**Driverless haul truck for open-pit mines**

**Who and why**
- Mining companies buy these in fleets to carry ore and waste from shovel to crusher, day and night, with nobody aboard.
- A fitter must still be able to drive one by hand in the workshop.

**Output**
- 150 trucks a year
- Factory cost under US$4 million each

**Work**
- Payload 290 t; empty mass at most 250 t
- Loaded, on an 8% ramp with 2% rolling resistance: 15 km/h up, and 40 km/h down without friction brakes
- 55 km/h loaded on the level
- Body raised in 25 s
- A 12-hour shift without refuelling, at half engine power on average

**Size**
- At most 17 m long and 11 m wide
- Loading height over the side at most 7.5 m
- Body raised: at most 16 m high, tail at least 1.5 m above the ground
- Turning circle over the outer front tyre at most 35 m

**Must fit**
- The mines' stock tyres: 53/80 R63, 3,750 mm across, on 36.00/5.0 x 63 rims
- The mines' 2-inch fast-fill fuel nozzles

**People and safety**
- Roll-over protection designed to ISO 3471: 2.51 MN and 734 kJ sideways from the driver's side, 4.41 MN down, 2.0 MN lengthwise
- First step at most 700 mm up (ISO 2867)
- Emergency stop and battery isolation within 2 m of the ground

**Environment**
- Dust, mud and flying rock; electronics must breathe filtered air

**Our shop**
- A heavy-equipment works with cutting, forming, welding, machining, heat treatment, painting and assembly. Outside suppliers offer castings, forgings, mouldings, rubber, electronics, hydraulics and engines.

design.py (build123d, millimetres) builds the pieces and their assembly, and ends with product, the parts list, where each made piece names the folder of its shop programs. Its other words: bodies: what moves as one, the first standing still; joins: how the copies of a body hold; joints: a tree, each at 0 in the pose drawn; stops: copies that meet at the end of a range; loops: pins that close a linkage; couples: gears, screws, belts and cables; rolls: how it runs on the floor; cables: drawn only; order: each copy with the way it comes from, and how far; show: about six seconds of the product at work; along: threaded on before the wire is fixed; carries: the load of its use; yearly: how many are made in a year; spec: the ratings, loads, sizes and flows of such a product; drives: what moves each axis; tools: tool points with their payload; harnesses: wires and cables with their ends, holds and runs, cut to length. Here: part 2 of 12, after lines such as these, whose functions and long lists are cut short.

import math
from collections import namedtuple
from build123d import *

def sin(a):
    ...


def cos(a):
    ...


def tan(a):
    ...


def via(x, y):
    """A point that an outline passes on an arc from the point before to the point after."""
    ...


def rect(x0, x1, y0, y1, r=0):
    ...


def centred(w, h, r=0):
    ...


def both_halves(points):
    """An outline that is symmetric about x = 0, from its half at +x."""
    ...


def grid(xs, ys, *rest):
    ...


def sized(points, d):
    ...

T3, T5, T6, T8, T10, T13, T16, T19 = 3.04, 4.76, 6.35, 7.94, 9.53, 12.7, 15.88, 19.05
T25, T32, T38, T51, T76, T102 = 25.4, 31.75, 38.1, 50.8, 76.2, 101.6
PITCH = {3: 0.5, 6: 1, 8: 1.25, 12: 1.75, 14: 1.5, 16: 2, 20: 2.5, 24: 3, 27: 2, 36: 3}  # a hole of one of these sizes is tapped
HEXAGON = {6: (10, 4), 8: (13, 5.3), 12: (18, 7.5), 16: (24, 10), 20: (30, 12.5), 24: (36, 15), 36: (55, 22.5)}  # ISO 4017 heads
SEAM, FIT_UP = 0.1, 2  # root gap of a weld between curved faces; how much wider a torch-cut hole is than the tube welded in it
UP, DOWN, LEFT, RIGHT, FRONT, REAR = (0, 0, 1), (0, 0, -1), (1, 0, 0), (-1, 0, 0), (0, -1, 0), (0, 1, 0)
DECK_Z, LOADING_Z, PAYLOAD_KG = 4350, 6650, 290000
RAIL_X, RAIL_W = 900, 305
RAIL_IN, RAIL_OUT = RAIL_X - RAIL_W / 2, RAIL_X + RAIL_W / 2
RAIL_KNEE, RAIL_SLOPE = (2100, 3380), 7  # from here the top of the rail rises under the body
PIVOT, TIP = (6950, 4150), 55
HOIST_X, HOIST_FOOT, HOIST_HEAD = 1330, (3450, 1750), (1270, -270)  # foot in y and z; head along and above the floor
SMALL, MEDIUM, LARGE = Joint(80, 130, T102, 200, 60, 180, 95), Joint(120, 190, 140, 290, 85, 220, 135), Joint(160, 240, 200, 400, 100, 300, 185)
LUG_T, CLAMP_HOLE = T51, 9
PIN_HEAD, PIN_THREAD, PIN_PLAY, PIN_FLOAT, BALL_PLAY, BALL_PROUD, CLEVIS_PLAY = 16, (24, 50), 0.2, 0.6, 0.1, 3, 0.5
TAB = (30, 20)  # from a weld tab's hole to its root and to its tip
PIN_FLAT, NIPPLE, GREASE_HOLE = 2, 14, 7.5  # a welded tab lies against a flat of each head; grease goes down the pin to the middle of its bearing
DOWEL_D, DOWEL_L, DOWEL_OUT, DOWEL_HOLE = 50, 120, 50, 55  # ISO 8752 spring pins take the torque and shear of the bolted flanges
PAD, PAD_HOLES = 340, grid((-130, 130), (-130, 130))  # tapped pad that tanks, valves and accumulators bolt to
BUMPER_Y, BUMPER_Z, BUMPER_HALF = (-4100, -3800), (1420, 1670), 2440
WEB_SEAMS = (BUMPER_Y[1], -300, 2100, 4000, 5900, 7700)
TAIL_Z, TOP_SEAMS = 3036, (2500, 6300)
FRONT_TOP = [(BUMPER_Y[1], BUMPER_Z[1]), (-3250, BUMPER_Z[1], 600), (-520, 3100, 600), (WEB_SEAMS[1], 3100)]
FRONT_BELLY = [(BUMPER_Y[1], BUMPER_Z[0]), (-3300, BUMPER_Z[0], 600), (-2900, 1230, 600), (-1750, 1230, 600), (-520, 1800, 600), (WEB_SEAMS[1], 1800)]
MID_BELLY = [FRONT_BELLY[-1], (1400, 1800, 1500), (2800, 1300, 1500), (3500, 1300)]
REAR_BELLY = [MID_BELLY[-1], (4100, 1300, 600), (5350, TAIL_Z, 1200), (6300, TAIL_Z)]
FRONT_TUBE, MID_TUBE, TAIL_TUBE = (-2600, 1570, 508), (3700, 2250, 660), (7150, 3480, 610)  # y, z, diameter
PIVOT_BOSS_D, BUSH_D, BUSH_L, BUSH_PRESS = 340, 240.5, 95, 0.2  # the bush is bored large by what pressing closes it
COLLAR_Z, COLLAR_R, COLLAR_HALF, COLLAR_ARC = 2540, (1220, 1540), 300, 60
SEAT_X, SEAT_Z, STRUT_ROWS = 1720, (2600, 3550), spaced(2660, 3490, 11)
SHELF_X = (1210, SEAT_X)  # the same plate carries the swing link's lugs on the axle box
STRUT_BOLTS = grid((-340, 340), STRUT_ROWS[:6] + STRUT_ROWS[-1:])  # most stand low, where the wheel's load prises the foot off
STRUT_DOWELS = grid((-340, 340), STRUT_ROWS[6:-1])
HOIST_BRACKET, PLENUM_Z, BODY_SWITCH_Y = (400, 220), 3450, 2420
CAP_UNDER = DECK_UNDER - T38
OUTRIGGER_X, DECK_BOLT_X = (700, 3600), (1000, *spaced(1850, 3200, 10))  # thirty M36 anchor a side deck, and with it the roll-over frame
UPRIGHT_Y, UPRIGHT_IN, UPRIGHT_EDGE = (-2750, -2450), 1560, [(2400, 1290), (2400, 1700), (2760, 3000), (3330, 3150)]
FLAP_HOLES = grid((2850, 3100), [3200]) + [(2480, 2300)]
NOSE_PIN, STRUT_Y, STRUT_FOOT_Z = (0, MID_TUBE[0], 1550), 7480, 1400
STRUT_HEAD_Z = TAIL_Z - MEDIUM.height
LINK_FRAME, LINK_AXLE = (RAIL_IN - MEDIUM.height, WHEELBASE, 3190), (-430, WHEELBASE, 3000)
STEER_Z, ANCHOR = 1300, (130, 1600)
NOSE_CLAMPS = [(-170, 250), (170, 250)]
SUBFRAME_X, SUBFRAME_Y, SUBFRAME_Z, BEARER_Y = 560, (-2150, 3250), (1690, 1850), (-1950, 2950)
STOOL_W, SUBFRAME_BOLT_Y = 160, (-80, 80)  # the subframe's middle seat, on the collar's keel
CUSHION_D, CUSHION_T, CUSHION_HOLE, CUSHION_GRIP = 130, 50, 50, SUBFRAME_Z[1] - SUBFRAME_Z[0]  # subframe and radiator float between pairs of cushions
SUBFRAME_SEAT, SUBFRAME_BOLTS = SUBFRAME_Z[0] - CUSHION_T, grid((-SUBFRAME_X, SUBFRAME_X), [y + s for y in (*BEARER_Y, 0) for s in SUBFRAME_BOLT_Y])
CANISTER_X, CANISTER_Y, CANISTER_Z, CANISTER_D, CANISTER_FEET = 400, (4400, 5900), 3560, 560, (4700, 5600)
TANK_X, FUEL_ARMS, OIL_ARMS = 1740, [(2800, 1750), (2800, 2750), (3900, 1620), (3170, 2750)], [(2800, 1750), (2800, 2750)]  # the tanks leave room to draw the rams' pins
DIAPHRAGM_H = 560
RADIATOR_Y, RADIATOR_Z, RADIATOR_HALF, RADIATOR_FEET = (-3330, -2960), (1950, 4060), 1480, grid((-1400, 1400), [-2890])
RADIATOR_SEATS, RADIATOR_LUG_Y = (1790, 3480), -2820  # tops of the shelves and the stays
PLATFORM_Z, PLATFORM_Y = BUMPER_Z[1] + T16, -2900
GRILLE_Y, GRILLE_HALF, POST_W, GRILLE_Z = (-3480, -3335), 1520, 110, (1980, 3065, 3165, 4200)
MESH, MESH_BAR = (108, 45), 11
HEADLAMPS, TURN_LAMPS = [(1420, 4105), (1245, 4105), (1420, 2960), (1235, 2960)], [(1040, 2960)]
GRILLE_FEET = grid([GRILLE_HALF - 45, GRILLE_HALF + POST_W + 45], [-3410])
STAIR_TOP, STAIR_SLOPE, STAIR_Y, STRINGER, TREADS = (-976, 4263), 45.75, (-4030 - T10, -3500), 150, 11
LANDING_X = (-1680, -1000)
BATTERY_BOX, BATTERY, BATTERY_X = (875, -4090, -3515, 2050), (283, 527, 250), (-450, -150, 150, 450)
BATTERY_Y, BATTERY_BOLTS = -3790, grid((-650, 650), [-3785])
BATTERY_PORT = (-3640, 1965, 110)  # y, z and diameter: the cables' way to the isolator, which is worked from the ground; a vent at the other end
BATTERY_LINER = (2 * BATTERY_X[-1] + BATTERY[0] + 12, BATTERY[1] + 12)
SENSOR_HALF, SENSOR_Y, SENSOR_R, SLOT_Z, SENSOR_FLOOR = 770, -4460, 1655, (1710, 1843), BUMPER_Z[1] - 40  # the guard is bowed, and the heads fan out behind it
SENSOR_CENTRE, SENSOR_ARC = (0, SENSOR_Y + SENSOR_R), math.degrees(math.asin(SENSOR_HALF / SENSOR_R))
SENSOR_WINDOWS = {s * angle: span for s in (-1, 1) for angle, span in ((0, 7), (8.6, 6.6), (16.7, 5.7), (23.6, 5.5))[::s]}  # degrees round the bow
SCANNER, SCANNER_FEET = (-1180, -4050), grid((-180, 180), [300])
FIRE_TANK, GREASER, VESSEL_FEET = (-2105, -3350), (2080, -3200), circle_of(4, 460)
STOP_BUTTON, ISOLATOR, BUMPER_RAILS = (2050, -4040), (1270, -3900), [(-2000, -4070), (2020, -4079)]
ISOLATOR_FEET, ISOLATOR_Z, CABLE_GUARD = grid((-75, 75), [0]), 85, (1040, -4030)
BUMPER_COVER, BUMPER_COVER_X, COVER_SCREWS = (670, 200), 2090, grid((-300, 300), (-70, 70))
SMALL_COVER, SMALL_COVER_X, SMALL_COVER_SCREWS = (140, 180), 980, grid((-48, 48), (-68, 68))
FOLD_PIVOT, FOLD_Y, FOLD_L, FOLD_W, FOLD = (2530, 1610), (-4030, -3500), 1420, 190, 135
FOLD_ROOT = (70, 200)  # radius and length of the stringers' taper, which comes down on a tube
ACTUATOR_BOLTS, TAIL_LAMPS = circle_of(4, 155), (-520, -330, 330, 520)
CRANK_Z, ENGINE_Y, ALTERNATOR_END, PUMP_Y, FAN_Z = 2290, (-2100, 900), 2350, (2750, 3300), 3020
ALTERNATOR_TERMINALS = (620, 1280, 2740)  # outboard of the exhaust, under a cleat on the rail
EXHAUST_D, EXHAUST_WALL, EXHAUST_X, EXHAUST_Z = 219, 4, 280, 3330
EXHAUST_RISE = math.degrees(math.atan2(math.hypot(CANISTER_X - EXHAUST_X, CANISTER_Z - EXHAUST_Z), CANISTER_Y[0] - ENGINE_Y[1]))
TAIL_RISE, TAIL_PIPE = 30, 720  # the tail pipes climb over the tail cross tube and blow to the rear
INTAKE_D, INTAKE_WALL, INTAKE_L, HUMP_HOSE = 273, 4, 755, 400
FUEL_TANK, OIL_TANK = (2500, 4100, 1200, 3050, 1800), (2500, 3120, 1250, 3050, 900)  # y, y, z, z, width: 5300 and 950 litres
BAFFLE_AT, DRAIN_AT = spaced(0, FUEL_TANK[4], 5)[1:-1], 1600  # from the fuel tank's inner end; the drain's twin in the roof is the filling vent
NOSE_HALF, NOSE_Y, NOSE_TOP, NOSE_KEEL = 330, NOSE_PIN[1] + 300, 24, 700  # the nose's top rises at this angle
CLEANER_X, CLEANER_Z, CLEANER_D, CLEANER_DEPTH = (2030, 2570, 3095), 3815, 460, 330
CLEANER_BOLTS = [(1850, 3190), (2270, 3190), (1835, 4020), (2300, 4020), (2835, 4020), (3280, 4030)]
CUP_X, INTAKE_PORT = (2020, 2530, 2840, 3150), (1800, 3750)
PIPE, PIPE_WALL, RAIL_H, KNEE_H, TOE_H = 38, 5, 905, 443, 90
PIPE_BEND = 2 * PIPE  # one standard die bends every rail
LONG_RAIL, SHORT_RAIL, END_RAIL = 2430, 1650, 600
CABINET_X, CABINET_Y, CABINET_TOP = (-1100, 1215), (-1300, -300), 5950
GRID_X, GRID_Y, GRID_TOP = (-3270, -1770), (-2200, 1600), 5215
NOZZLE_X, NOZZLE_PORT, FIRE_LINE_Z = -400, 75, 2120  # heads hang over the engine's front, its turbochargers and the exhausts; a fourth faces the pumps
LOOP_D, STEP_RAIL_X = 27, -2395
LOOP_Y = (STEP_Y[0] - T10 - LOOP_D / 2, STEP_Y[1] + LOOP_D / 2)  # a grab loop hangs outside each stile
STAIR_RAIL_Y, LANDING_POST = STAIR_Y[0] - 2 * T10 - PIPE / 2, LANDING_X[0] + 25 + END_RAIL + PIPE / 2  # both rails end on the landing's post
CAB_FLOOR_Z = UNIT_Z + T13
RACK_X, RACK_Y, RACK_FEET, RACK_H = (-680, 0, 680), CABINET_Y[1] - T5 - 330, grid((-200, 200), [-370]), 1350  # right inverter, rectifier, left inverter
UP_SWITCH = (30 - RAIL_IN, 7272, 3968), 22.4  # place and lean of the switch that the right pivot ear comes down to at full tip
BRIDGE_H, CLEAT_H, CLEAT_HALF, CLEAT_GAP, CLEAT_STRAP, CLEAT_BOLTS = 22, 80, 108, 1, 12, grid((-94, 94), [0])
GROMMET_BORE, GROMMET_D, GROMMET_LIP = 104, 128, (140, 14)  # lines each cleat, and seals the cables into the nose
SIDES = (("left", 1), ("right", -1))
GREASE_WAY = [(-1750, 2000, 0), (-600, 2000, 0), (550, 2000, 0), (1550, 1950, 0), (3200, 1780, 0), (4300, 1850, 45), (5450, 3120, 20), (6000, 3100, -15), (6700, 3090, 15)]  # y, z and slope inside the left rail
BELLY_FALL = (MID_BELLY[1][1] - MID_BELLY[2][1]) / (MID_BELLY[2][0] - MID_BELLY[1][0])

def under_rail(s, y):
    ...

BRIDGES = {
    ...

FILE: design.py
    "frame, oil and grease": {**{f"{side} cooling {k}": ((s * RAIL_IN, y, 2640), (-s, 0, 0), REAR) for side, s in SIDES for k, y in ((3, 3500), (4, 4600))},
                              "right cooling return": under_rail(-1, 2450),
                              "grease 1": ((1740, -3090, PLATFORM_Z), UP, REAR), "grease 2": ((1720, UPRIGHT_Y[0], FIRE_LINE_Z), FRONT, RIGHT),
                              **{f"grease {k}": ((RAIL_IN, y, z), RIGHT, (0, cos(a), sin(a))) for k, (y, z, a) in enumerate(GREASE_WAY, 3)},
                              "grease 12": ((450, TAIL_TUBE[0], TAIL_TUBE[1] - TAIL_TUBE[2] / 2), DOWN, RIGHT),
                              **{f"{side} grease": ((s * RAIL_X, 3170, MID_BELLY[-1][1]), DOWN, LEFT) for side, s in SIDES},
                              "anchor grease": ((0, ANCHOR[1] + SMALL.height + T76, 1300), REAR, DOWN), "bearer grease": ((-300, BEARER_Y[1] + 160, 1580), REAR, RIGHT),
                              "tail grease": ((-150, TAIL_TUBE[0], TAIL_TUBE[1] - TAIL_TUBE[2] / 2), DOWN, RIGHT)},
}
CABLE_LANES = {"left": (670, (500, 1400)), "right": (-525, (500, 1400)), "alternator": (490, (420, 860))}
CLEATS = {
    "centre deck": {f"{lane} deck {k}": ((x, y, DECK_Z), UP, REAR) for lane, (x, ys) in CABLE_LANES.items() for k, y in enumerate(ys, 1)},
    "frame": {f"{side} rail {k}": ((s * RAIL_IN, y, 2900), (-s, 0, 0), REAR) for side, s in SIDES for k, y in enumerate((2450, 3150, 3850), 1)}
    | {f"{side} drop": ((s * RAIL_IN, 1880, 3200), (-s, 0, 0), (0, cos(55), -sin(55))) for side, s in SIDES}
    | {"alternator drop": ((RAIL_IN, ALTERNATOR_TERMINALS[1], 3180), RIGHT, DOWN)},
}
EARTH_BOSS_L = 25
EARTH_BOSSES = {  # foot and the way it stands
    "frame": {"collar": ((250, -COLLAR_HALF, 3900), FRONT), "rail": ((-RAIL_IN, 1100, 2950), LEFT), "nose lug": ((-LARGE.gap / 2 - LUG_T, NOSE_PIN[1] + 210, 1820), RIGHT)},
    "rear axle": {"nose": ((-280, NOSE_Y, 1600), FRONT)},
    "cabinet": {"cabinet": ((CABINET_X[1] + 50, -900, CAB_FLOOR_Z), UP)},
    "grid box": {"grids": ((GRID_X[1], -1100, 4485), LEFT)},
    "centre deck": {"deck left": ((1400, -650, DECK_Z), UP), "deck right": ((-1490, -950, DECK_Z), UP), "deck below": ((250, -700, DECK_Z - T10), DOWN)},
}
POWER_MODULE, MODULE_FEET, BUS_Y = (CABINET_X[0], -1190, 5760), grid([0], (-115, 115)), (RACK_Y - 200, RACK_Y - 50)
BUS_POSTS = [(0, y - RACK_Y) for y in BUS_Y]


# ---------------------------------------------------------------- sketches and features

def trace(points, closed=True):
    """Lines and arcs through points: (x, y) is a corner, (x, y, r) a rounded one (chamfered if r < 0), via(x, y) lies on an arc."""
    if all(len(point) == 2 or point[2] == 0 for point in points):
        return Wire.make_polygon([point[:2] for point in points], closed)
    stops = []
    for k, point in enumerate(points):
        here = Vector(point[:2])
        if len(point) > 2 and point[2]:
            back, on = ((Vector(points[i % len(points)][:2]) - here).normalized() for i in (k - 1, k + 1))
            if point[2] < 0:
                stops += [(here - back * point[2], False), (here - on * point[2], False)]
                continue
            half = math.radians(back.get_angle(on)) / 2
            reach, rise = point[2] / math.tan(half), point[2] / math.sin(half) - point[2]
            stops += [(here + back * reach, False), (here + (back + on).normalized() * rise, True), (here + on * reach, False)]
        else:
            stops.append((here, len(point) > 2 and point[2] is None))
    stops += stops[:1] * closed
    with BuildLine(mode=Mode.PRIVATE) as line:
        for k in range(1, len(stops)):
            if stops[k][1]:
                ThreePointArc(stops[k - 1][0], stops[k][0], stops[k + 1][0])
            elif not stops[k - 1][1] and (stops[k][0] - stops[k - 1][0]).length > 1e-6:
                Line(stops[k - 1][0], stops[k][0])
    return line.wire()


def outline(points, holes=(), windows=()):
    """A sketch: an outline (or a diameter), less round holes (x, y, d) and windows."""
    ring = lambda x, y, d: Wire.make_circle(d / 2, Plane((x, y, 0)))
    face = Face(trace(points) if isinstance(points, list) else ring(0, 0, points), [ring(*h) for h in holes] + [trace(w) for w in windows])
    with BuildSketch(mode=Mode.PRIVATE) as sketch:
        add(face)
    return sketch.sketch


def tube(d, wall):
    return outline(d, [(0, 0, d - 2 * wall)])


def hollow(w, h, wall):
    """Rectangular hollow section, EN 10219."""
    return outline(centred(w, h, 2 * wall), windows=[centred(w - 2 * wall, h - 2 * wall, wall)])


def strip(points, t):
    """The section of a rolled or folded plate: points trace one face, and the metal lies on their left."""
    sides = []
    for edge in trace(points, closed=False).edges():
        sides.append([(edge @ u, (edge % u).rotate(Axis.Z, 90) * t) for u in ((0, 0.5, 1) if edge.geom_type == GeomType.CIRCLE else (0, 1))])
    chain = [min(sides, key=lambda s: (s[0][0] - Vector(points[0][:2])).length)]
    while len(chain) < len(sides):
        chain.append(min(sides, key=lambda s: (s[0][0] - chain[-1][-1][0]).length))
    marks = [(*chain[0][0], False)] + [(p, n, k + 2 < len(s)) for s in chain for k, (p, n) in enumerate(s[1:])]
    face = lambda out: [via(*tuple(p + n * out)[:2]) if on_arc else tuple(p + n * out)[:2] for p, n, on_arc in marks]
    return outline(face(0) + face(1)[::-1])


def turned(profile, at=Location(), mode=Mode.ADD):
    """Revolves a profile of (radius, z) about z."""
    revolve(at * (Plane.XZ * outline(profile)), Axis.Z.located(at), mode=mode)


def block(x0, x1, y0, y1, z0, z1, r=0, mode=Mode.ADD):
    extrude(Pos(0, 0, z0) * outline(rect(x0, x1, y0, y1, r)), z1 - z0, mode=mode)


def boss(d, a, b, mode=Mode.ADD):
    """A round boss or bore from point a to point b."""
    extrude(toward(a, b) * outline(d), math.dist(a, b), mode=mode)


def tapped(points, d, depth, on=Location()):
    """Blind tapped holes down from a face: the thread at its major diameter, then the tap drill and its point."""
    core, floor = (d - PITCH[d]) / 2, depth + 3 * PITCH[d]
    hole = Solid.revolve((Plane.XZ * outline([(0, 0), (d / 2, 0), (d / 2, -depth), (core, -depth), (core, -floor), (0, -floor - 0.6 * core)])).face(), 360, Axis.Z)
    add([on * Pos(x, y) * hole for x, y in points], mode=Mode.SUBTRACT)


def drilled(points, d, depth, on=Location()):
    """Plain holes down from a face."""
    add([on * Pos(x, y, -depth) * Solid.make_cylinder(d / 2, depth) for x, y in points], mode=Mode.SUBTRACT)


def dowel_holes(points, on):
    """Blind holes with the drill's point."""
    r = DOWEL_D / 2
    for x, y in points:
        turned([(0, 0), (r, 0), (r, -DOWEL_HOLE), (0, -DOWEL_HOLE - 0.6 * r)], on * Pos(x, y), Mode.SUBTRACT)


def bent(path, d, wall, radius):
    """A tube swept along straights that meet in bends of one radius."""
    with BuildLine(mode=Mode.PRIVATE) as line:
        FilletPolyline(*path, radius=radius)
    first, second = (Vector(b) - Vector(a) for a, b in zip(path, path[1:3]))
    sweep(Plane(path[0], first.cross(second).cross(first), first) * tube(d, wall), line.wire())


def mitred(sketch, length, start=0, end=0):
    """A section along z whose ends are sawn at an angle: each cut rises by tan(angle) * x."""
    spare = 2 * sketch.bounding_box().size.X
    extrude(Pos(0, 0, -spare) * sketch, length + 2 * spare)
    for z, angle, keep in ((0, start, Keep.TOP), (length, end, Keep.BOTTOM)):
        split(bisect_by=Plane((0, 0, z), z_dir=(-tan(angle), 0, 1)), keep=keep)


# ---------------------------------------------------------------- places

def across(y, x=0, z=0):
    """A piece drawn in x and z: its back lies at y, and its thickness runs forward."""
    return Location(Plane((x, y, z), (1, 0, 0), (0, -1, 0)))


def along(x, y=0, z=0):
    """A piece drawn in y and z: its thickness runs from x to the right."""
    return Location(Plane((x, y, z), (0, 1, 0), (1, 0, 0)))


def facing(origin, way, x_dir=None):
    """A piece whose z points that way."""
    return Location(Plane(origin, x_dir or ((0, 1, 0) if abs(way[0]) == 1 else (1, 0, 0)), way))


def toward(a, b):
    """A piece whose z runs from a to b, with its x level."""
    way = (Vector(b) - Vector(a)).normalized()
    return Location(Plane(a, Vector(0, 0, 1).cross(way) if abs(way.Z) < 0.9999 else (1, 0, 0), way))


def twin(place, t):
    """A prism of thickness t at this place, and the same piece turned over as its mirror image about x = 0."""
    plane = Plane(place)
    flip = lambda v: Vector(-v.X, v.Y, v.Z)
    return [place, Location(Plane(flip(plane.origin + plane.z_dir * t), flip(plane.x_dir), -flip(plane.z_dir)))]


def pair(place, keep="y"):
    """A piece at this place and at its mirror image; the piece is symmetric across its x (or across its y, if x is kept)."""
    plane = Plane(place)
    flip = lambda v: Vector(-v.X, v.Y, v.Z)
    return [place, Location(Plane(flip(plane.origin), flip(plane.x_dir) * (1 if keep == "x" else -1), flip(plane.z_dir)))]


def each(places, points, z=0, under=False):
    """Places at these points of each given place, for screws that go down into it, or up from under it."""
    return [p * Pos(x, y, z) * Rot(180 * under, 0, 0) for p in (places if isinstance(places, list) else [places]) for x, y, *_ in points]


def copies(piece, places):
    return [Part(piece.wrapped.Moved(place.wrapped)) for place in places]


# ---------------------------------------------------------------- standard parts and pinned joints

def hex_bolt(d, length):
    flats, head = HEXAGON[d]
    with BuildPart() as piece:
        with BuildSketch():
            RegularPolygon(flats / 2, 6, major_radius=False)
        extrude(amount=head)
        boss(d, (0, 0, 0), (0, 0, -length))
    return piece.part


def ring(outer, inner, low, high, mode=Mode.ADD):
    extrude(Pos(0, 0, low) * outline(outer, [(0, 0, inner)]), high - low, mode=mode)


def socket(x, y, d):
    """The torch-cut hole for a tube of diameter d, which lies on its floor."""
    return (x, y + FIT_UP / 2 - SEAM / 2, d + FIT_UP)


def polar(radius, angle, centre=(0, 0)):
    return (centre[0] + radius * cos(angle), centre[1] + radius * sin(angle))


def bow(radius, a, b, centre=(0, 0)):
    """An arc of an outline, from angle a to angle b."""
    return [polar(radius, a, centre), via(*polar(radius, (a + b) / 2, centre)), polar(radius, b, centre)]


def eye(joint, z, tang):
    """A rod eye about x at height z, with its spherical seat; the tang reaches that far along z."""
    way, r = math.copysign(1, tang), joint.eye / 2
    shape = [(-0.6 * r, z + tang), (-0.6 * r, z + 0.8 * r * way), via(0, z - r * way), (0.6 * r, z + 0.8 * r * way), (0.6 * r, z + tang)]
    extrude(along(-joint.width / 2) * outline(shape), joint.width)
    turned(bow(joint.ball / 2 + BALL_PLAY, -90, 90), along(0, 0, z), Mode.SUBTRACT)


def ball(joint):
    """The inner ring of a spherical bearing, with spacer necks that fill the clevis."""
    bore, neck, half = joint.pin / 2, joint.pin / 2 + 12, (joint.gap - CLEVIS_PLAY) / 2
    side = joint.width / 2 + BALL_PROUD
    shoulder = math.sqrt(joint.ball ** 2 / 4 - side ** 2)
    with BuildPart() as piece:
        turned([(bore, -half), (neck, -half), (neck, -side), (shoulder, -side), via(joint.ball / 2, 0), (shoulder, side), (neck, side), (neck, half), (bore, half)])
    return piece.part


def pin_length(joint):
    return joint.gap + 2 * LUG_T + PIN_FLOAT


def pin_profile(joint):
    """Radius and z from the tip to the top of the head, with a grinding relief under the head."""
    r, head, length = (joint.pin - PIN_PLAY) / 2, joint.pin / 2 + 12, pin_length(joint)
    return [(r - 2, -length), (r, 5 - length), (r, -4), (r - 1, -4), (r - 1, 0), (head, 0), (head, PIN_HEAD - 2), (head - 2, PIN_HEAD)]


def grease_way(d, depth, on):
    """A nipple's thread in a pin's end, its tap drill taken on down, and a cross hole under the bearing."""
    r, core = NIPPLE / 2, (NIPPLE - PITCH[NIPPLE]) / 2
    turned([(0, 0), (r, 0), (r, -NIPPLE), (core, -NIPPLE), (core, -depth - GREASE_HOLE), (0, -depth - GREASE_HOLE - 0.6 * core)], on, Mode.SUBTRACT)
    drilled([(0, -depth)], GREASE_HOLE, d, on * along(d / 2))


def pin(joint):
    with BuildPart() as piece:
        turned([(0, -pin_length(joint)), *pin_profile(joint), (0, PIN_HEAD)])
        tapped([(0, 0)], *PIN_THREAD, Pos(0, 0, -pin_length(joint)) * Rot(180, 0, 0))
        block(-joint.pin, joint.pin, -joint.pin, -joint.pin / 2 - PIN_FLAT, 0, PIN_HEAD, mode=Mode.SUBTRACT)
        grease_way(joint.pin, PIN_HEAD + LUG_T + joint.gap / 2, Pos(0, 0, PIN_HEAD))
    return piece.part


def make_pin_cap():
    with BuildPart() as piece:
        extrude(outline(LARGE.pin + 30, [(0, 0, 26)]), T19)
    return piece.part


def lug_clamps(joint):
    """Two holes by which a lug is screwed down for boring."""
    return [(s * (joint.radius - 40), 40 - joint.height) for s in (-1, 1)]


def lug(joint):
    foot = joint.radius + 15
    with BuildPart() as piece:
        extrude(outline([(-foot, -joint.height), (foot, -joint.height), *bow(joint.radius, 4, 176)], [(0, 0, joint.pin), *sized(lug_clamps(joint), CLAMP_HOLE)]), LUG_T)
    return piece.part


def lugs(joint, centres):
    return [c * Pos(0, 0, z) for c in centres for z in (joint.gap / 2, -joint.gap / 2 - LUG_T)]


def pins(joint, centres):
    return [c * Pos(0, 0, joint.gap / 2 + LUG_T) for c in centres]


def caps(joint, centres, out=0):
    return [p * Pos(0, 0, -pin_length(joint) - out) * Rot(180, 0, 0) for p in pins(joint, centres)]

def pin_stops(d, heads):
    return [p * Pos(0, -d / 2 - TAB[1] - PIN_FLAT - CLEVIS_PLAY) for p in heads]


def heads_inboard(centres):
    return [c * Rot(0, 180, 0) for c in centres]


def link(a, b, pin_axis):
    """A link from a to b whose x lies along the pins."""
    return Location(Plane(a, pin_axis, Vector(b) - Vector(a)))


def curve(at, a, b, *rest):
    return [at(a, *rest), via(*at((a + b) / 2, *rest)), at(b, *rest)]


def over_rail(y, lift=0):
    return (y, RAIL_KNEE[1] + (y - RAIL_KNEE[0]) * tan(RAIL_SLOPE) + lift / cos(RAIL_SLOPE))


# ---------------------------------------------------------------- frame

def mid_top():
    return [FRONT_TOP[-1], (600, 3100, 2000), (*RAIL_KNEE, 2000), over_rail(TOP_SEAMS[0])]


def tail_top():
    return [over_rail(TOP_SEAMS[1]), (*over_rail(6500), 300), (PIVOT[0], PIVOT[1] + 410, 270), (WEB_SEAMS[-1], 3500, 400), (WEB_SEAMS[-1], TAIL_Z + T51)]


def rail_web(k):
    """The side of a rail between two butt seams."""
    top = FRONT_TOP[:-1] + mid_top()[1:-1] + tail_top()[1:-1]
    belly = FRONT_BELLY[:-1] + MID_BELLY[1:-1] + REAR_BELLY[1:-1] + [(WEB_SEAMS[-1], TAIL_Z)]
    holes = [socket(*through) for through in (FRONT_TUBE, MID_TUBE, TAIL_TUBE, (*PIVOT, PIVOT_BOSS_D))]
    return outline(belly + top[::-1], holes) & outline(rect(WEB_SEAMS[k], WEB_SEAMS[k + 1], 0, 5000))


def webs(t):
    return twin(along(RAIL_IN), t) + twin(along(RAIL_OUT - t), t)


def flanges(web):
    return twin(along(RAIL_IN + web), RAIL_W - 2 * web)


def rail_diaphragms():
    """Inside the rails, behind the hoist brackets and the swing link's lugs."""
    hoist = [across(HOIST_FOOT[0] + y, x, MID_BELLY[-1][1] + T51) for x in (RAIL_X, -RAIL_X) for y in (T51 - HOIST_BRACKET[0] / 2, HOIST_BRACKET[0] / 2)]
    return hoist + [across(LINK_FRAME[1] + y, RAIL_X, TAIL_Z + T51) for y in (-MEDIUM.gap / 2, MEDIUM.gap / 2 + LUG_T)]


def tank_diaphragms():
    """Inside the rails, behind each tank arm: one stands on the bottom flange, or two hang from the top flange."""
    (front_y, floor, front_r), (rear_y, _, rear_r), (tail_y, tail_z, _) = MID_BELLY[2], *REAR_BELLY[1:3]
    bends = [(front_y + front_r * math.tan(math.atan(BELLY_FALL) / 2), front_r), (rear_y - rear_r * math.tan(math.atan2(tail_z - floor, tail_y - rear_y) / 2), rear_r)]
    places = []
    for x, (y, z) in grid([-RAIL_X], FUEL_ARMS) + grid([RAIL_X], OIL_ARMS):
        if z > MID_TUBE[1]:
            lean, reach, count = 180 + RAIL_SLOPE, (over_rail(y, -T51)[1] - z) * cos(RAIL_SLOPE), 2
        else:
            centre, r = bends[y > MID_BELLY[-1][0]]
            run, drop = y - centre, floor + r - z
            lean, reach, count = math.degrees(math.atan2(run, drop)), math.sqrt((r - T51) ** 2 - T25 ** 2) - math.hypot(run, drop), 1
        places += [Pos(x, y, z) * Rot(lean, 0, 0) * across(T51 / 2, 0, k * DIAPHRAGM_H - reach) for k in range(count)]
    return places


def body_switch():
    """On the right rail, looking back at the end of the body's sill."""
    return Pos(-RAIL_X, *over_rail(BODY_SWITCH_Y, TAB[0])) * Rot(RAIL_SLOPE - 90, 0, 0)


def up_switch():
    at, lean = UP_SWITCH
    return Pos(at) * Rot(lean, 0, 0) * Rot(0, 0, -90)


def fold_stop():
    """Under the folding stair's stringers when it is down."""
    return Rot(0, 0, -FOLD) * Pos(FOLD_ROOT[0], 0) * Rot(0, 0, -math.degrees(math.atan2(FOLD_W / 2 - FOLD_ROOT[0], FOLD_ROOT[1]))) * Pos(PIPE / 2, 125)


def cover_screws():
    """In the bumper's face, from its middle."""
    return [(s * BUMPER_COVER_X + x, z) for s in (1, -1) for x, z in COVER_SCREWS] + [(SMALL_COVER_X + x, z) for x, z in SMALL_COVER_SCREWS]


def collar_bow(k, a, b):
    return bow(COLLAR_R[k], a, b, (0, COLLAR_Z))


def collar_skins():
    return [across(COLLAR_HALF - T38, 0, COLLAR_Z) * Rot(0, 0, a) for a in (0, 180)]


def strut_heads():
    return [p * Rot(0, 0, 180) for p in pair(along(RAIL_X, STRUT_Y, STRUT_HEAD_Z))]


def link_head():
    return [facing(LINK_FRAME, (0, 1, 0), (0, 0, -1))]


def anchors():
    return [Pos(x, ANCHOR[1], STEER_Z) * Rot(180, 0, 0) for x in (ANCHOR[0], -ANCHOR[0])]


def on_rail(side, points, x=RAIL_OUT):
    """Places that look outward from the left (1) or right (-1) rail."""
    return [facing((side * x, y, z), (side, 0, 0), (0, side, 0)) for y, z in points]


def tank_arms(x):
    return on_rail(-1, FUEL_ARMS, x) + on_rail(1, OIL_ARMS, x)


def upright(holes):
    edge = [(UPRIGHT_IN, UPRIGHT_EDGE[0][1]), *UPRIGHT_EDGE, (UPRIGHT_EDGE[-1][0], CAP_UNDER), (UPRIGHT_IN, CAP_UNDER)]
    y, z, d = FRONT_TUBE
    reach = math.sqrt((d / 2 + SEAM) ** 2 - (UPRIGHT_Y[1] - T19 - y) ** 2)
    return outline([(UPRIGHT_IN, z + reach), (UPRIGHT_EDGE[0][0] + 25, z + reach)] + edge[3:], holes)


def upright_edge(top):
    """A plate between the faces of an upright that sits on the front cross tube."""
    y, z, d = FRONT_TUBE
    half = UPRIGHT_Y[1] - T19 - y
    angle = math.degrees(math.acos(half / (d / 2 + SEAM)))
    return outline([(y + half, top), (y - half, top), *bow(d / 2 + SEAM, 180 - angle, angle, (y, z))])


def make_front_rail_web():
    with BuildPart() as piece:
        extrude(rail_web(0), T32)
    return piece.part


def make_front_top_flange():
    with BuildPart() as piece:
        extrude(strip(FRONT_TOP[::-1], T51), RAIL_W - 2 * T32)
    return piece.part


def make_front_bottom_flange():
    with BuildPart() as piece:
        extrude(strip(FRONT_BELLY, T51), RAIL_W - 2 * T32)
    return piece.part


def make_engine_bay_web():
    with BuildPart() as piece:
        extrude(rail_web(1), T25)
    return piece.part


def make_belly_web():
    with BuildPart() as piece:
        extrude(rail_web(2), T25)
    return piece.part


def make_rear_rail_web():
    with BuildPart() as piece:
        extrude(rail_web(3), T25)
    return piece.part


def make_tail_web():
    with BuildPart() as piece:
        extrude(rail_web(4), T25)
    return piece.part


def make_middle_top_flange():
    with BuildPart() as piece:
        extrude(strip(mid_top()[::-1], T51), RAIL_W - 2 * T25)
    return piece.part


def make_middle_bottom_flange():
    with BuildPart() as piece:
        extrude(strip(MID_BELLY, T51), RAIL_W - 2 * T25)
    return piece.part


def make_rear_bottom_flange():
    with BuildPart() as piece:
        extrude(strip(REAR_BELLY, T51), RAIL_W - 2 * T25)
    return piece.part


def make_tail_bottom_flange():
    with BuildPart() as piece:
        extrude(outline(rect(T25 - RAIL_W / 2, RAIL_W / 2 - T25, REAR_BELLY[-1][0], WEB_SEAMS[-1])), T51)
    return piece.part


def make_rail_diaphragm():
    with BuildPart() as piece:
        extrude(outline(rect(T25 - RAIL_W / 2, RAIL_W / 2 - T25, 0, DIAPHRAGM_H)), T51)
    return piece.part


def make_rear_top_flange():
    with BuildPart() as piece:
        extrude(outline(rect(T25 - RAIL_W / 2, RAIL_W / 2 - T25, 0, (TOP_SEAMS[1] - TOP_SEAMS[0]) / cos(RAIL_SLOPE))), T51)
    return piece.part


def make_tail_wrapper():
    with BuildPart() as piece:
        extrude(strip(tail_top()[::-1], T25), RAIL_W - 2 * T25)
    return piece.part


def make_bumper():
    with BuildPart() as piece:
        extrude(hollow(BUMPER_Y[1] - BUMPER_Y[0], BUMPER_Z[1] - BUMPER_Z[0], 12), 2 * BUMPER_HALF)
        drilled([(z, BUMPER_HALF + x) for x, z in cover_screws()], 8, 12, along(12 - (BUMPER_Y[1] - BUMPER_Y[0]) / 2))
    return piece.part


def make_front_cross_tube():
    with BuildPart() as piece:
        extrude(tube(FRONT_TUBE[2], 30), 2 * UPRIGHT_EDGE[0][0])
    return piece.part


def make_middle_cross_tube():
    with BuildPart() as piece:
        extrude(tube(MID_TUBE[2], 60), 2 * RAIL_OUT + 40)
    return piece.part


def make_tail_cross_tube():
    with BuildPart() as piece:
        extrude(tube(TAIL_TUBE[2], 60), 2 * RAIL_OUT)
    return piece.part


def make_front_tube_cap():
    with BuildPart() as piece:
        extrude(outline(bow(FRONT_TUBE[2] / 2, 125, 415)), T13)
    return piece.part


def make_cross_tube_cap():
    with BuildPart() as piece:
        extrude(outline(TAIL_TUBE[2] - 20), T10)
    return piece.part


def make_pivot_boss():
    with BuildPart() as piece:
        ring(PIVOT_BOSS_D, BUSH_D, 0, RAIL_W)
    return piece.part


def make_collar_face():
    with BuildPart() as piece:
        foot = math.degrees(math.acos(RAIL_OUT / COLLAR_R[0]))
        belly = FRONT_BELLY[-1][1]
        cope = bow(15, 90, -180, (RAIL_OUT, belly))  # clears the corner of the rail
        keel = math.degrees(math.asin((belly - COLLAR_Z) / COLLAR_R[0]))
        outside = collar_bow(1, -90, COLLAR_ARC - 90) + [(SEAT_X, z) for z in SEAT_Z] + collar_bow(1, 45, 90)
        extrude(outline(outside + collar_bow(0, 90, foot) + cope + collar_bow(0, keel, -90), [(1400, 3150, 260)]), T38)
    return piece.part


def make_collar_inner_skin():
    with BuildPart() as piece:
        extrude(strip(bow(COLLAR_R[0], 142, 38), T38), 2 * (COLLAR_HALF - T38))
    return piece.part


def make_collar_crown_skin():
    with BuildPart() as piece:
        extrude(strip(bow(COLLAR_R[1], 45, 135), T38), 2 * (COLLAR_HALF - T38))
    return piece.part


def make_collar_keel_skin():
    with BuildPart() as piece:
        extrude(strip(bow(COLLAR_R[1], 90 - COLLAR_ARC, 90 + COLLAR_ARC), T38), 2 * (COLLAR_HALF - T38))
    return piece.part


def make_tower_shelf():
    with BuildPart() as piece:
        extrude(outline(rect(*SHELF_X, T38 - COLLAR_HALF, COLLAR_HALF - T38)), T38)
    return piece.part


def make_tower_apron():
    with BuildPart() as piece:
        extrude(outline(rect(-905, -20, T38 - COLLAR_HALF, COLLAR_HALF - T38)), T25)
    return piece.part


def make_strut_seat():
    with BuildPart() as piece:
        extrude(outline(rect(-410, 410, *SEAT_Z, 30), sized(STRUT_BOLTS, 36) + sized(STRUT_DOWELS, DOWEL_D)), T76)
    return piece.part


def make_outrigger_web():
    with BuildPart() as piece:
        (root, tip), top = OUTRIGGER_X, CAP_UNDER
        extrude(outline([(root, 3600), (1500, 3350), (SEAT_X, SEAT_Z[1] + 20), (2450, top - 80), (tip, top - 40), (tip, top), (root, top)]), T25)
    return piece.part


def make_outrigger_cap():
    with BuildPart() as piece:
        extrude(outline(rect(*OUTRIGGER_X, -460, 460, 40), grid(DECK_BOLT_X, (-400, 400), 39)), T38)
    return piece.part


def make_upright_front():
    with BuildPart() as piece:
        extrude(upright([(x, CLEANER_Z, 250) for x in CLEANER_X] + sized(CLEANER_BOLTS, 16)), T19)
    return piece.part


def make_upright_back():
    with BuildPart() as piece:
        extrude(upright([(*INTAKE_PORT, INTAKE_D - 13)] + sized(FLAP_HOLES, 16)), T19)
    return piece.part


def make_upright_inner_edge():
    with BuildPart() as piece:
        extrude(upright_edge(CAP_UNDER), T13)
    return piece.part


def make_upright_saddle():
    with BuildPart() as piece:
        extrude(upright_edge(2100), T38)
    return piece.part


def make_upright_outer_edge():
    with BuildPart() as piece:
        (_, _, (x1, z1), (x2, z2)) = UPRIGHT_EDGE
        extrude(strip([(2410, 1830), (x1 - 30, z1 + 30, 120), (x2 - 20, z2 + 30, 120), (x2 - 20, CAP_UNDER)], T13), UPRIGHT_Y[1] - UPRIGHT_Y[0] - 2 * T19)
    return piece.part


def make_plenum_floor():
    # Shuts off the top of the upright, which leads clean air from the filters to the intake pipe.
    with BuildPart() as piece:
        extrude(outline(rect(UPRIGHT_IN + T13, UPRIGHT_EDGE[-1][0] - 20 - T13, UPRIGHT_Y[0] + T19, UPRIGHT_Y[1] - T19)), T10)
    return piece.part


def make_upright_cap():
    with BuildPart() as piece:
        extrude(outline(rect(UPRIGHT_IN, UPRIGHT_EDGE[-1][0], UPRIGHT_Y[0], UPRIGHT_Y[1] + 140), grid(DECK_BOLT_X[1:], [UPRIGHT_Y[1] + 80], 39)), T38)
    return piece.part


def make_nose_lug():
    with BuildPart() as piece:
        saddle = bow(MID_TUBE[2] / 2 + SEAM, -25, -155, (0, MID_TUBE[1] - NOSE_PIN[2]))
        extrude(outline([(-340, 540), *bow(LARGE.radius, 195, 345), (340, 540), *saddle], [(0, 0, LARGE.pin), *sized(NOSE_CLAMPS, CLAMP_HOLE)]), LUG_T)
    return piece.part


def make_hoist_bracket():
    with BuildPart() as piece:
        extrude(outline(centred(*HOIST_BRACKET)), HOIST_X + 150 - RAIL_OUT)
    return piece.part


def make_medium_lug():
    return lug(MEDIUM)


def make_steering_cross_plate():
    with BuildPart() as piece:
        extrude(outline(both_halves([(500, 1150), (RAIL_IN, 1500), (RAIL_IN, 2050), (650, 2050), (650, 1580, 80)])), T76)
    return piece.part


def make_small_lug():
    return lug(SMALL)


def make_module_bearer():
    with BuildPart() as piece:
        extrude(outline(centred(2 * RAIL_IN, 320), grid((-SUBFRAME_X, SUBFRAME_X), (-80, 80), 36)), T102)
    return piece.part


def make_subframe_stool():
    with BuildPart() as piece:
        x0, x1, top = SUBFRAME_X - STOOL_W / 2, SUBFRAME_X + STOOL_W / 2, SUBFRAME_SEAT
        extrude(outline([(x1, top), (x0, top), *curve(lambda x: (x, COLLAR_Z - math.sqrt((COLLAR_R[0] - SEAM) ** 2 - x * x)), x0, x1)]), T102)
        tapped([(0, 0)], 36, 115, facing((SUBFRAME_X, top, T102 / 2), (0, 1, 0)))
    return piece.part


def make_canister_bearer():
    with BuildPart() as piece:
        extrude(outline(centred(2 * RAIL_IN, 140), [(s * CANISTER_X + x, 0, 16) for s in (1, -1) for x in (-315, 315)]), T25)
    return piece.part


def make_radiator_shelf():
    with BuildPart() as piece:
        extrude(outline(rect(RAIL_OUT, 1500, -3150, RADIATOR_LUG_Y), sized(RADIATOR_FEET[1:], 36)), T38)
    return piece.part


def make_radiator_stay():
    with BuildPart() as piece:
        x, y = RADIATOR_FEET[-1]
        extrude(outline([(x - 70, y - 62, 20), (x + 70, y - 62, 20), (UPRIGHT_IN, UPRIGHT_Y[0] + T19), (UPRIGHT_IN, UPRIGHT_Y[1] - T19), (UPRIGHT_IN - 40, UPRIGHT_Y[1] - T19), (x - 70, y + 60)], [(x, y, 36)]), T38)
    return piece.part


def make_tank_arm():
    with BuildPart() as piece:
        extrude(hollow(180, 180, 16), TANK_X - T38 - 2 * T25 - RAIL_OUT)
    return piece.part


def make_tank_flange():
    with BuildPart() as piece:
        # At the arm's root it is a doubler, plug-welded through its holes.
        extrude(outline(centred(PAD, PAD, 30), sized(PAD_HOLES, 26)), T25)
    return piece.part


def make_mounting_pad():
    with BuildPart() as piece:
        extrude(outline(centred(PAD, PAD, 30), sized(PAD_HOLES, 24)), T38)
    return piece.part


# ---------------------------------------------------------------- bumper platform, grille and stairs

def platform_holes():
    shifted = lambda at, points: [(at[0] + x, at[1] + y) for x, y in points]
    return [(s * x, y) for s in (1, -1) for x, y in GRILLE_FEET] + BATTERY_BOLTS + shifted(SCANNER, SCANNER_FEET) + shifted(FIRE_TANK, VESSEL_FEET) + shifted(GREASER, VESSEL_FEET) + [STOP_BUTTON] + shifted(ISOLATOR, ISOLATOR_FEET)


def cleat_seat(s):
    """The half bore of a cleat's cap (1) or base (-1), from +x to -x."""
    lip = math.degrees(math.asin(2 * CLEAT_GAP / GROMMET_D))
    return [(CLEAT_HALF, s * CLEAT_GAP), *bow(GROMMET_D / 2, s * lip, s * (180 - lip)), (-CLEAT_HALF, s * CLEAT_GAP)]


def battery_stops():
    """Four tabs locate the batteries' liner on the platform."""
    return [Pos(0, BATTERY_Y - 10, PLATFORM_Z) * Rot(0, 0, a) * Pos(BATTERY_LINER[0] / 2 + TAB[0], y) * Rot(0, 0, -90) for a in (0, 180) for y in (-200, 200)]


def make_platform():
    # Turned over for the right side; it has the holes of both.
    edge = [(0, BUMPER_Y[0]), (BUMPER_HALF - 20, BUMPER_Y[0]), (BUMPER_HALF - 20, PLATFORM_Y), (GRILLE_HALF, PLATFORM_Y), (GRILLE_HALF, -3300), (1100, -3300), (1100, -3420), (0, -3420)]
    with BuildPart() as piece:
        extrude(outline(edge, sorted({(abs(x), y, 16) for x, y in platform_holes()})), T16, dir=(0, 0, 1))
    return piece.part


def grille_panel(z0, z1, corner):
    cells = grid(range(12, GRILLE_HALF - MESH[0] + MESH_BAR, MESH[0]), range(z0 + 12, z1 - MESH[1] + 1, MESH[1]))
    openings = [rect(x, min(x + MESH[0] - MESH_BAR, GRILLE_HALF - 10), z, z + MESH[1] - MESH_BAR) for x, z in cells if x + MESH[0] <= corner[0] or z + MESH[1] <= corner[1]]
    with BuildPart() as piece:
        extrude(outline([(0, z0), (GRILLE_HALF, z0), (GRILLE_HALF, corner[1]), corner, (corner[0], z1), (0, z1)], windows=openings), T5)
    return piece.part


def lamp_panel(corner, top):
    with BuildPart() as piece:
        extrude(outline(rect(corner[0], GRILLE_HALF, corner[1], top), [(x, z, 12) for x, z in HEADLAMPS + TURN_LAMPS if corner[1] < z < top]), T10)
    return piece.part


def round_lamp():
    with BuildPart() as piece:
        stud_unit([(60, 0), (72, 20), (72, 50), (64, 50), (56, 58), (0, 58)])
    return piece.part


def on_stair(u, n=0):
    """x and z of a point u down the stair and n above its middle line."""
    return (STAIR_TOP[0] + u * cos(STAIR_SLOPE) + n * sin(STAIR_SLOPE), STAIR_TOP[1] - u * sin(STAIR_SLOPE) + n * cos(STAIR_SLOPE))


def stair_at(z, n=0):
    return on_stair((STAIR_TOP[1] + n * cos(STAIR_SLOPE) - z) / sin(STAIR_SLOPE), n)


def tread(length):
    with BuildPart() as piece:
        extrude(outline(rect(-85, 85, 0, length), windows=[rect(x - 8, x + 8, y, y + length / 2 - 45) for x in (-45, 0, 45) for y in (30, length / 2 + 15)]), T10)
    return piece.part


def landing_rails():
    return [Pos(LANDING_X[0] + 25 + END_RAIL / 2, STAIR_RAIL_Y, DECK_Z)]


def bumper_rails():
    return [Pos(*p, PLATFORM_Z) for p in BUMPER_RAILS] + [Pos(STEP_RAIL_X, LOOP_Y[1] + END_RAIL / 2, PLATFORM_Z) * Rot(0, 0, 90)]


def grille_rail():
    return [Pos(GRILLE_HALF + POST_W - 20 - LONG_RAIL / 2, GRILLE_Y[0] + 70, DECK_Z)]


def make_platform_skirt():
    with BuildPart() as piece:
        extrude(outline(rect(BUMPER_Y[1], PLATFORM_Y, *BUMPER_Z)), T13)
    return piece.part


def make_bumper_cap():
    with BuildPart() as piece:
        extrude(outline(centred(BUMPER_Y[1] - BUMPER_Y[0], BUMPER_Z[1] - BUMPER_Z[0], 24)), T6)
    return piece.part


def make_bumper_cover():
    with BuildPart() as piece:
        extrude(outline(centred(*BUMPER_COVER, 8), sized(COVER_SCREWS, 9)), T6)
    return piece.part


def make_small_bumper_cover():
    with BuildPart() as piece:
        extrude(outline(centred(*SMALL_COVER, 15), sized(SMALL_COVER_SCREWS, 9)), T6)
    return piece.part


def make_battery_box_wall():
    (half, y0, y1, top), (y, z, d) = BATTERY_BOX, BATTERY_PORT
    with BuildPart() as piece:
        extrude(strip([(0, y0), (half, y0, 30), (half, y1, 30), (100, y1)], T3), top - PLATFORM_Z)
        drilled([(y, z - PLATFORM_Z)], d, T3, along(half))
    return piece.part


def sensor_bow(radius, middle, half):
    return bow(radius, 270 + middle - half, 270 + middle + half, SENSOR_CENTRE)


def sensor_seats(angles):
    return [Pos(*SENSOR_CENTRE, SENSOR_FLOOR + T13) * Rot(0, 0, angle) * Pos(0, 95 - SENSOR_R) for angle in angles]


def make_sensor_floor():
    with BuildPart() as piece:
        holes = [(seat.position.X, seat.position.Y, 13) for seat in sensor_seats(SENSOR_WINDOWS)]
        extrude(outline([(SENSOR_HALF, BUMPER_Y[0]), (-SENSOR_HALF, BUMPER_Y[0]), *sensor_bow(SENSOR_R, 0, SENSOR_ARC)], holes), T13)
    return piece.part


def make_sensor_cheek():
    with BuildPart() as piece:
        nose = sensor_bow(SENSOR_R, 0, SENSOR_ARC)[0][1] - 10
        extrude(outline([(BUMPER_Y[0], BUMPER_Z[0]), (nose, BUMPER_Z[0] + 100), (nose, 1985), (BUMPER_Y[0], 2020)], [(-4140, 1800, 50)]), T10)
    return piece.part


def make_sensor_front():
    with BuildPart() as piece:
        sector = lambda middle, half, over: outline(sensor_bow(SENSOR_R + over, middle, half) + sensor_bow(SENSOR_R - T6 - over, middle, -half))
        extrude(Pos(0, 0, SENSOR_FLOOR + T13) * sector(0, SENSOR_ARC, 0), 1880 - SENSOR_FLOOR - T13)
        for angle, span in SENSOR_WINDOWS.items():
            extrude(Pos(0, 0, SLOT_Z[0]) * sector(angle, span / 2, 1), SLOT_Z[1] - SLOT_Z[0], mode=Mode.SUBTRACT)
    return piece.part

def make_step_loop():
    with BuildPart() as piece:
        # Drawn from the handrail post that it starts on.
        bent([(x, 0, z) for x, z in ((-PIPE / 2, 1930), (-145, 1930), (-270, 1320), (-45, 1320))], LOOP_D, 3, PIPE_BEND)
    return piece.part


def make_step_stile():
    with BuildPart() as piece:
        x, top = -BUMPER_HALF, BUMPER_Z[0]
        extrude(outline([(x + 120, top), (x, top), (x - 220, 500), (x - 110, 480)], [(x + 60 - 0.24 * drop, top - drop, 50) for drop in (150, 450, 720)]), T10)
    return piece.part


def make_fold_front_bracket():
    with BuildPart() as piece:
        x = BUMPER_HALF + T6 - FOLD_PIVOT[0]
        extrude(outline([(x, -195), (50, -195, 20), *bow(60, 0, 90), (x, 60)], [(0, 0, 40.3)]), T19)
    return piece.part


def make_fold_rear_bracket():
    with BuildPart() as piece:
        x = BUMPER_HALF - 20 - FOLD_PIVOT[0]
        extrude(outline([(x, -195), (50, -195, 20), *bow(95, -15, 90), (x, 60)], [(0, 0, 62), *sized(ACTUATOR_BOLTS, 12)]), T19)
    return piece.part


def make_end_handrail():
    return hoop(END_RAIL)


def make_end_knee_rail():
    return pipe(END_RAIL - PIPE)


def make_boarding_rail():
    with BuildPart() as piece:
        x = BUMPER_RAILS[1][0] + (END_RAIL + PIPE) / 2
        return flat_loop([(x, 2470), (2490, 2470), (2930, 2010), (2735, 1820), (2450, 2130), (x, 2130)])
    return piece.part


def make_tail_lamp_bar():
    with BuildPart() as piece:
        extrude(outline(centred(2 * RAIL_IN, 220), grid((*TAIL_LAMPS, 0), [0], 12)), T13)
    return piece.part


def make_tie_bridge():
    with BuildPart() as piece:
        extrude(outline(both_halves([(60, 0), (60, 6, 4), (25, BRIDGE_H, 4)]), windows=[rect(-12, 12, 7, BRIDGE_H - 7, 2)]), T8)
    return piece.part


def make_cable_cleat():
    with BuildPart() as piece:
        extrude(outline([(-CLEAT_HALF, -45), (-78, -CLEAT_H), (78, -CLEAT_H), (CLEAT_HALF, -45), *cleat_seat(-1)]), T25)
        tapped(CLEAT_BOLTS, 12, 22, facing((0, -CLEAT_GAP, T25 / 2), REAR))
    return piece.part


def make_cleat_cap():
    with BuildPart() as piece:
        r, ear = GROMMET_D / 2 + CLEAT_STRAP, CLEAT_GAP + CLEAT_STRAP
        foot = math.degrees(math.asin(ear / r))
        extrude(outline([*cleat_seat(1), (-CLEAT_HALF, ear), *bow(r, 180 - foot, foot), (CLEAT_HALF, ear)]), T25)
        drilled(CLEAT_BOLTS, 13, CLEAT_STRAP, facing((0, ear, T25 / 2), REAR))
    return piece.part


def make_cable_grommet():
    with BuildPart() as piece:
        bore, seat, rim, lip = GROMMET_BORE / 2, GROMMET_D / 2, GROMMET_LIP[0] / 2, GROMMET_LIP[1]
        turned([(bore, -lip, -8), (rim, -lip, -4), (rim, 0), (seat, 0), (seat, T25), (rim, T25), (rim, T25 + lip, -4), (bore, T25 + lip, -8)])  # its star insert between the cores is not drawn
    return piece.part


def make_earth_boss():
    with BuildPart() as piece:
        extrude(outline(centred(50, 50)), EARTH_BOSS_L)
    return piece.part


# ---------------------------------------------------------------- power module, exhaust, tanks and hydraulics

def feet(points, z, hole, t=40, size=70):
    """Bolting lugs of a bought unit."""
    for x, y in points:
        block(min(x - size, x * 0.6), max(x + size, x * 0.6), y - size, y + size, z, z + t)
    drilled(points, hole, t, Pos(0, 0, z + t))


def bell_face(z=0):
    """The face of the flywheel housing, which centres the alternator and is bolted to it."""
    return facing((0, ENGINE_Y[1], z), REAR)


def cushioned():
    """The top of each cushioned hole: subframe, radiator feet, radiator stays."""
    return each(Pos(0, 0, SUBFRAME_Z[1]), SUBFRAME_BOLTS) + each([Pos(0, 0, z + CUSHION_T + CUSHION_GRIP) for z in RADIATOR_SEATS], RADIATOR_FEET)


def tank_half(y0, y1, z0, z1, width, *drains):
    with BuildPart() as piece:
        w, h = (y1 - y0) / 2, (z1 - z0) / 2
        extrude(strip([(w, 0), (w, h, 200), (-w, h, 200), (-w, 0)], T8), width)
        for z in drains:
            drilled([(0, 0)], 40, T8, facing((0, h, z), REAR))
    return piece.part


def tank_halves(side, y0, y1, z0, z1, _):
    return [on_rail(side, [((y0 + y1) / 2, (z0 + z1) / 2)], TANK_X + T19)[0] * Rot(0, 0, a) for a in (0, 180)]


def tank_ends(side, *tank):
    return [tank_halves(side, *tank)[0] * Pos(0, 0, z) for z in (-T19, tank[-1])]


def tank_end(side, tank, t, *ports):
    """A port is its y, z and diameter."""
    y0, y1, z0, z1, _ = tank
    holes = [(side * (y - (y0 + y1) / 2), z - (z0 + z1) / 2, d) for y, z, d in [((y0 + y1) / 2, z1 - 70, 40), *ports]]
    with BuildPart() as piece:
        extrude(outline(centred(y1 - y0 + 20, z1 - z0 + 20, 210), holes), t)
    return piece.part


def tank_bosses(side, tank):
    y0, y1, _, z1, width = tank
    return [facing((side * x, (y0 + y1) / 2, z1 - 70), (way, 0, 0)) for x, way in ((TANK_X, -side), (TANK_X + T19 + width + (T10 if side > 0 else T19), side))]


def fuel_drains(out=0):
    return [p * facing((0, (FUEL_TANK[3] - FUEL_TANK[2]) / 2 + out, DRAIN_AT), REAR) for p in tank_halves(-1, *FUEL_TANK)]


def exhaust_line(s):
    """From the engine's outlet to a canister; x lies in the plane of the offset."""
    roll = math.degrees(math.atan2(CANISTER_X - EXHAUST_X, CANISTER_Z - EXHAUST_Z))
    return Pos(s * EXHAUST_X, ENGINE_Y[1], EXHAUST_Z) * Rot(0, s * roll, 0) * Rot(EXHAUST_RISE, 0, 0) * facing((0, 0, 0), REAR, UP)


def tail_lines():
    return pair(facing((CANISTER_X, CANISTER_Y[1], CANISTER_Z), REAR, UP) * Rot(0, TAIL_RISE, 0), "x")
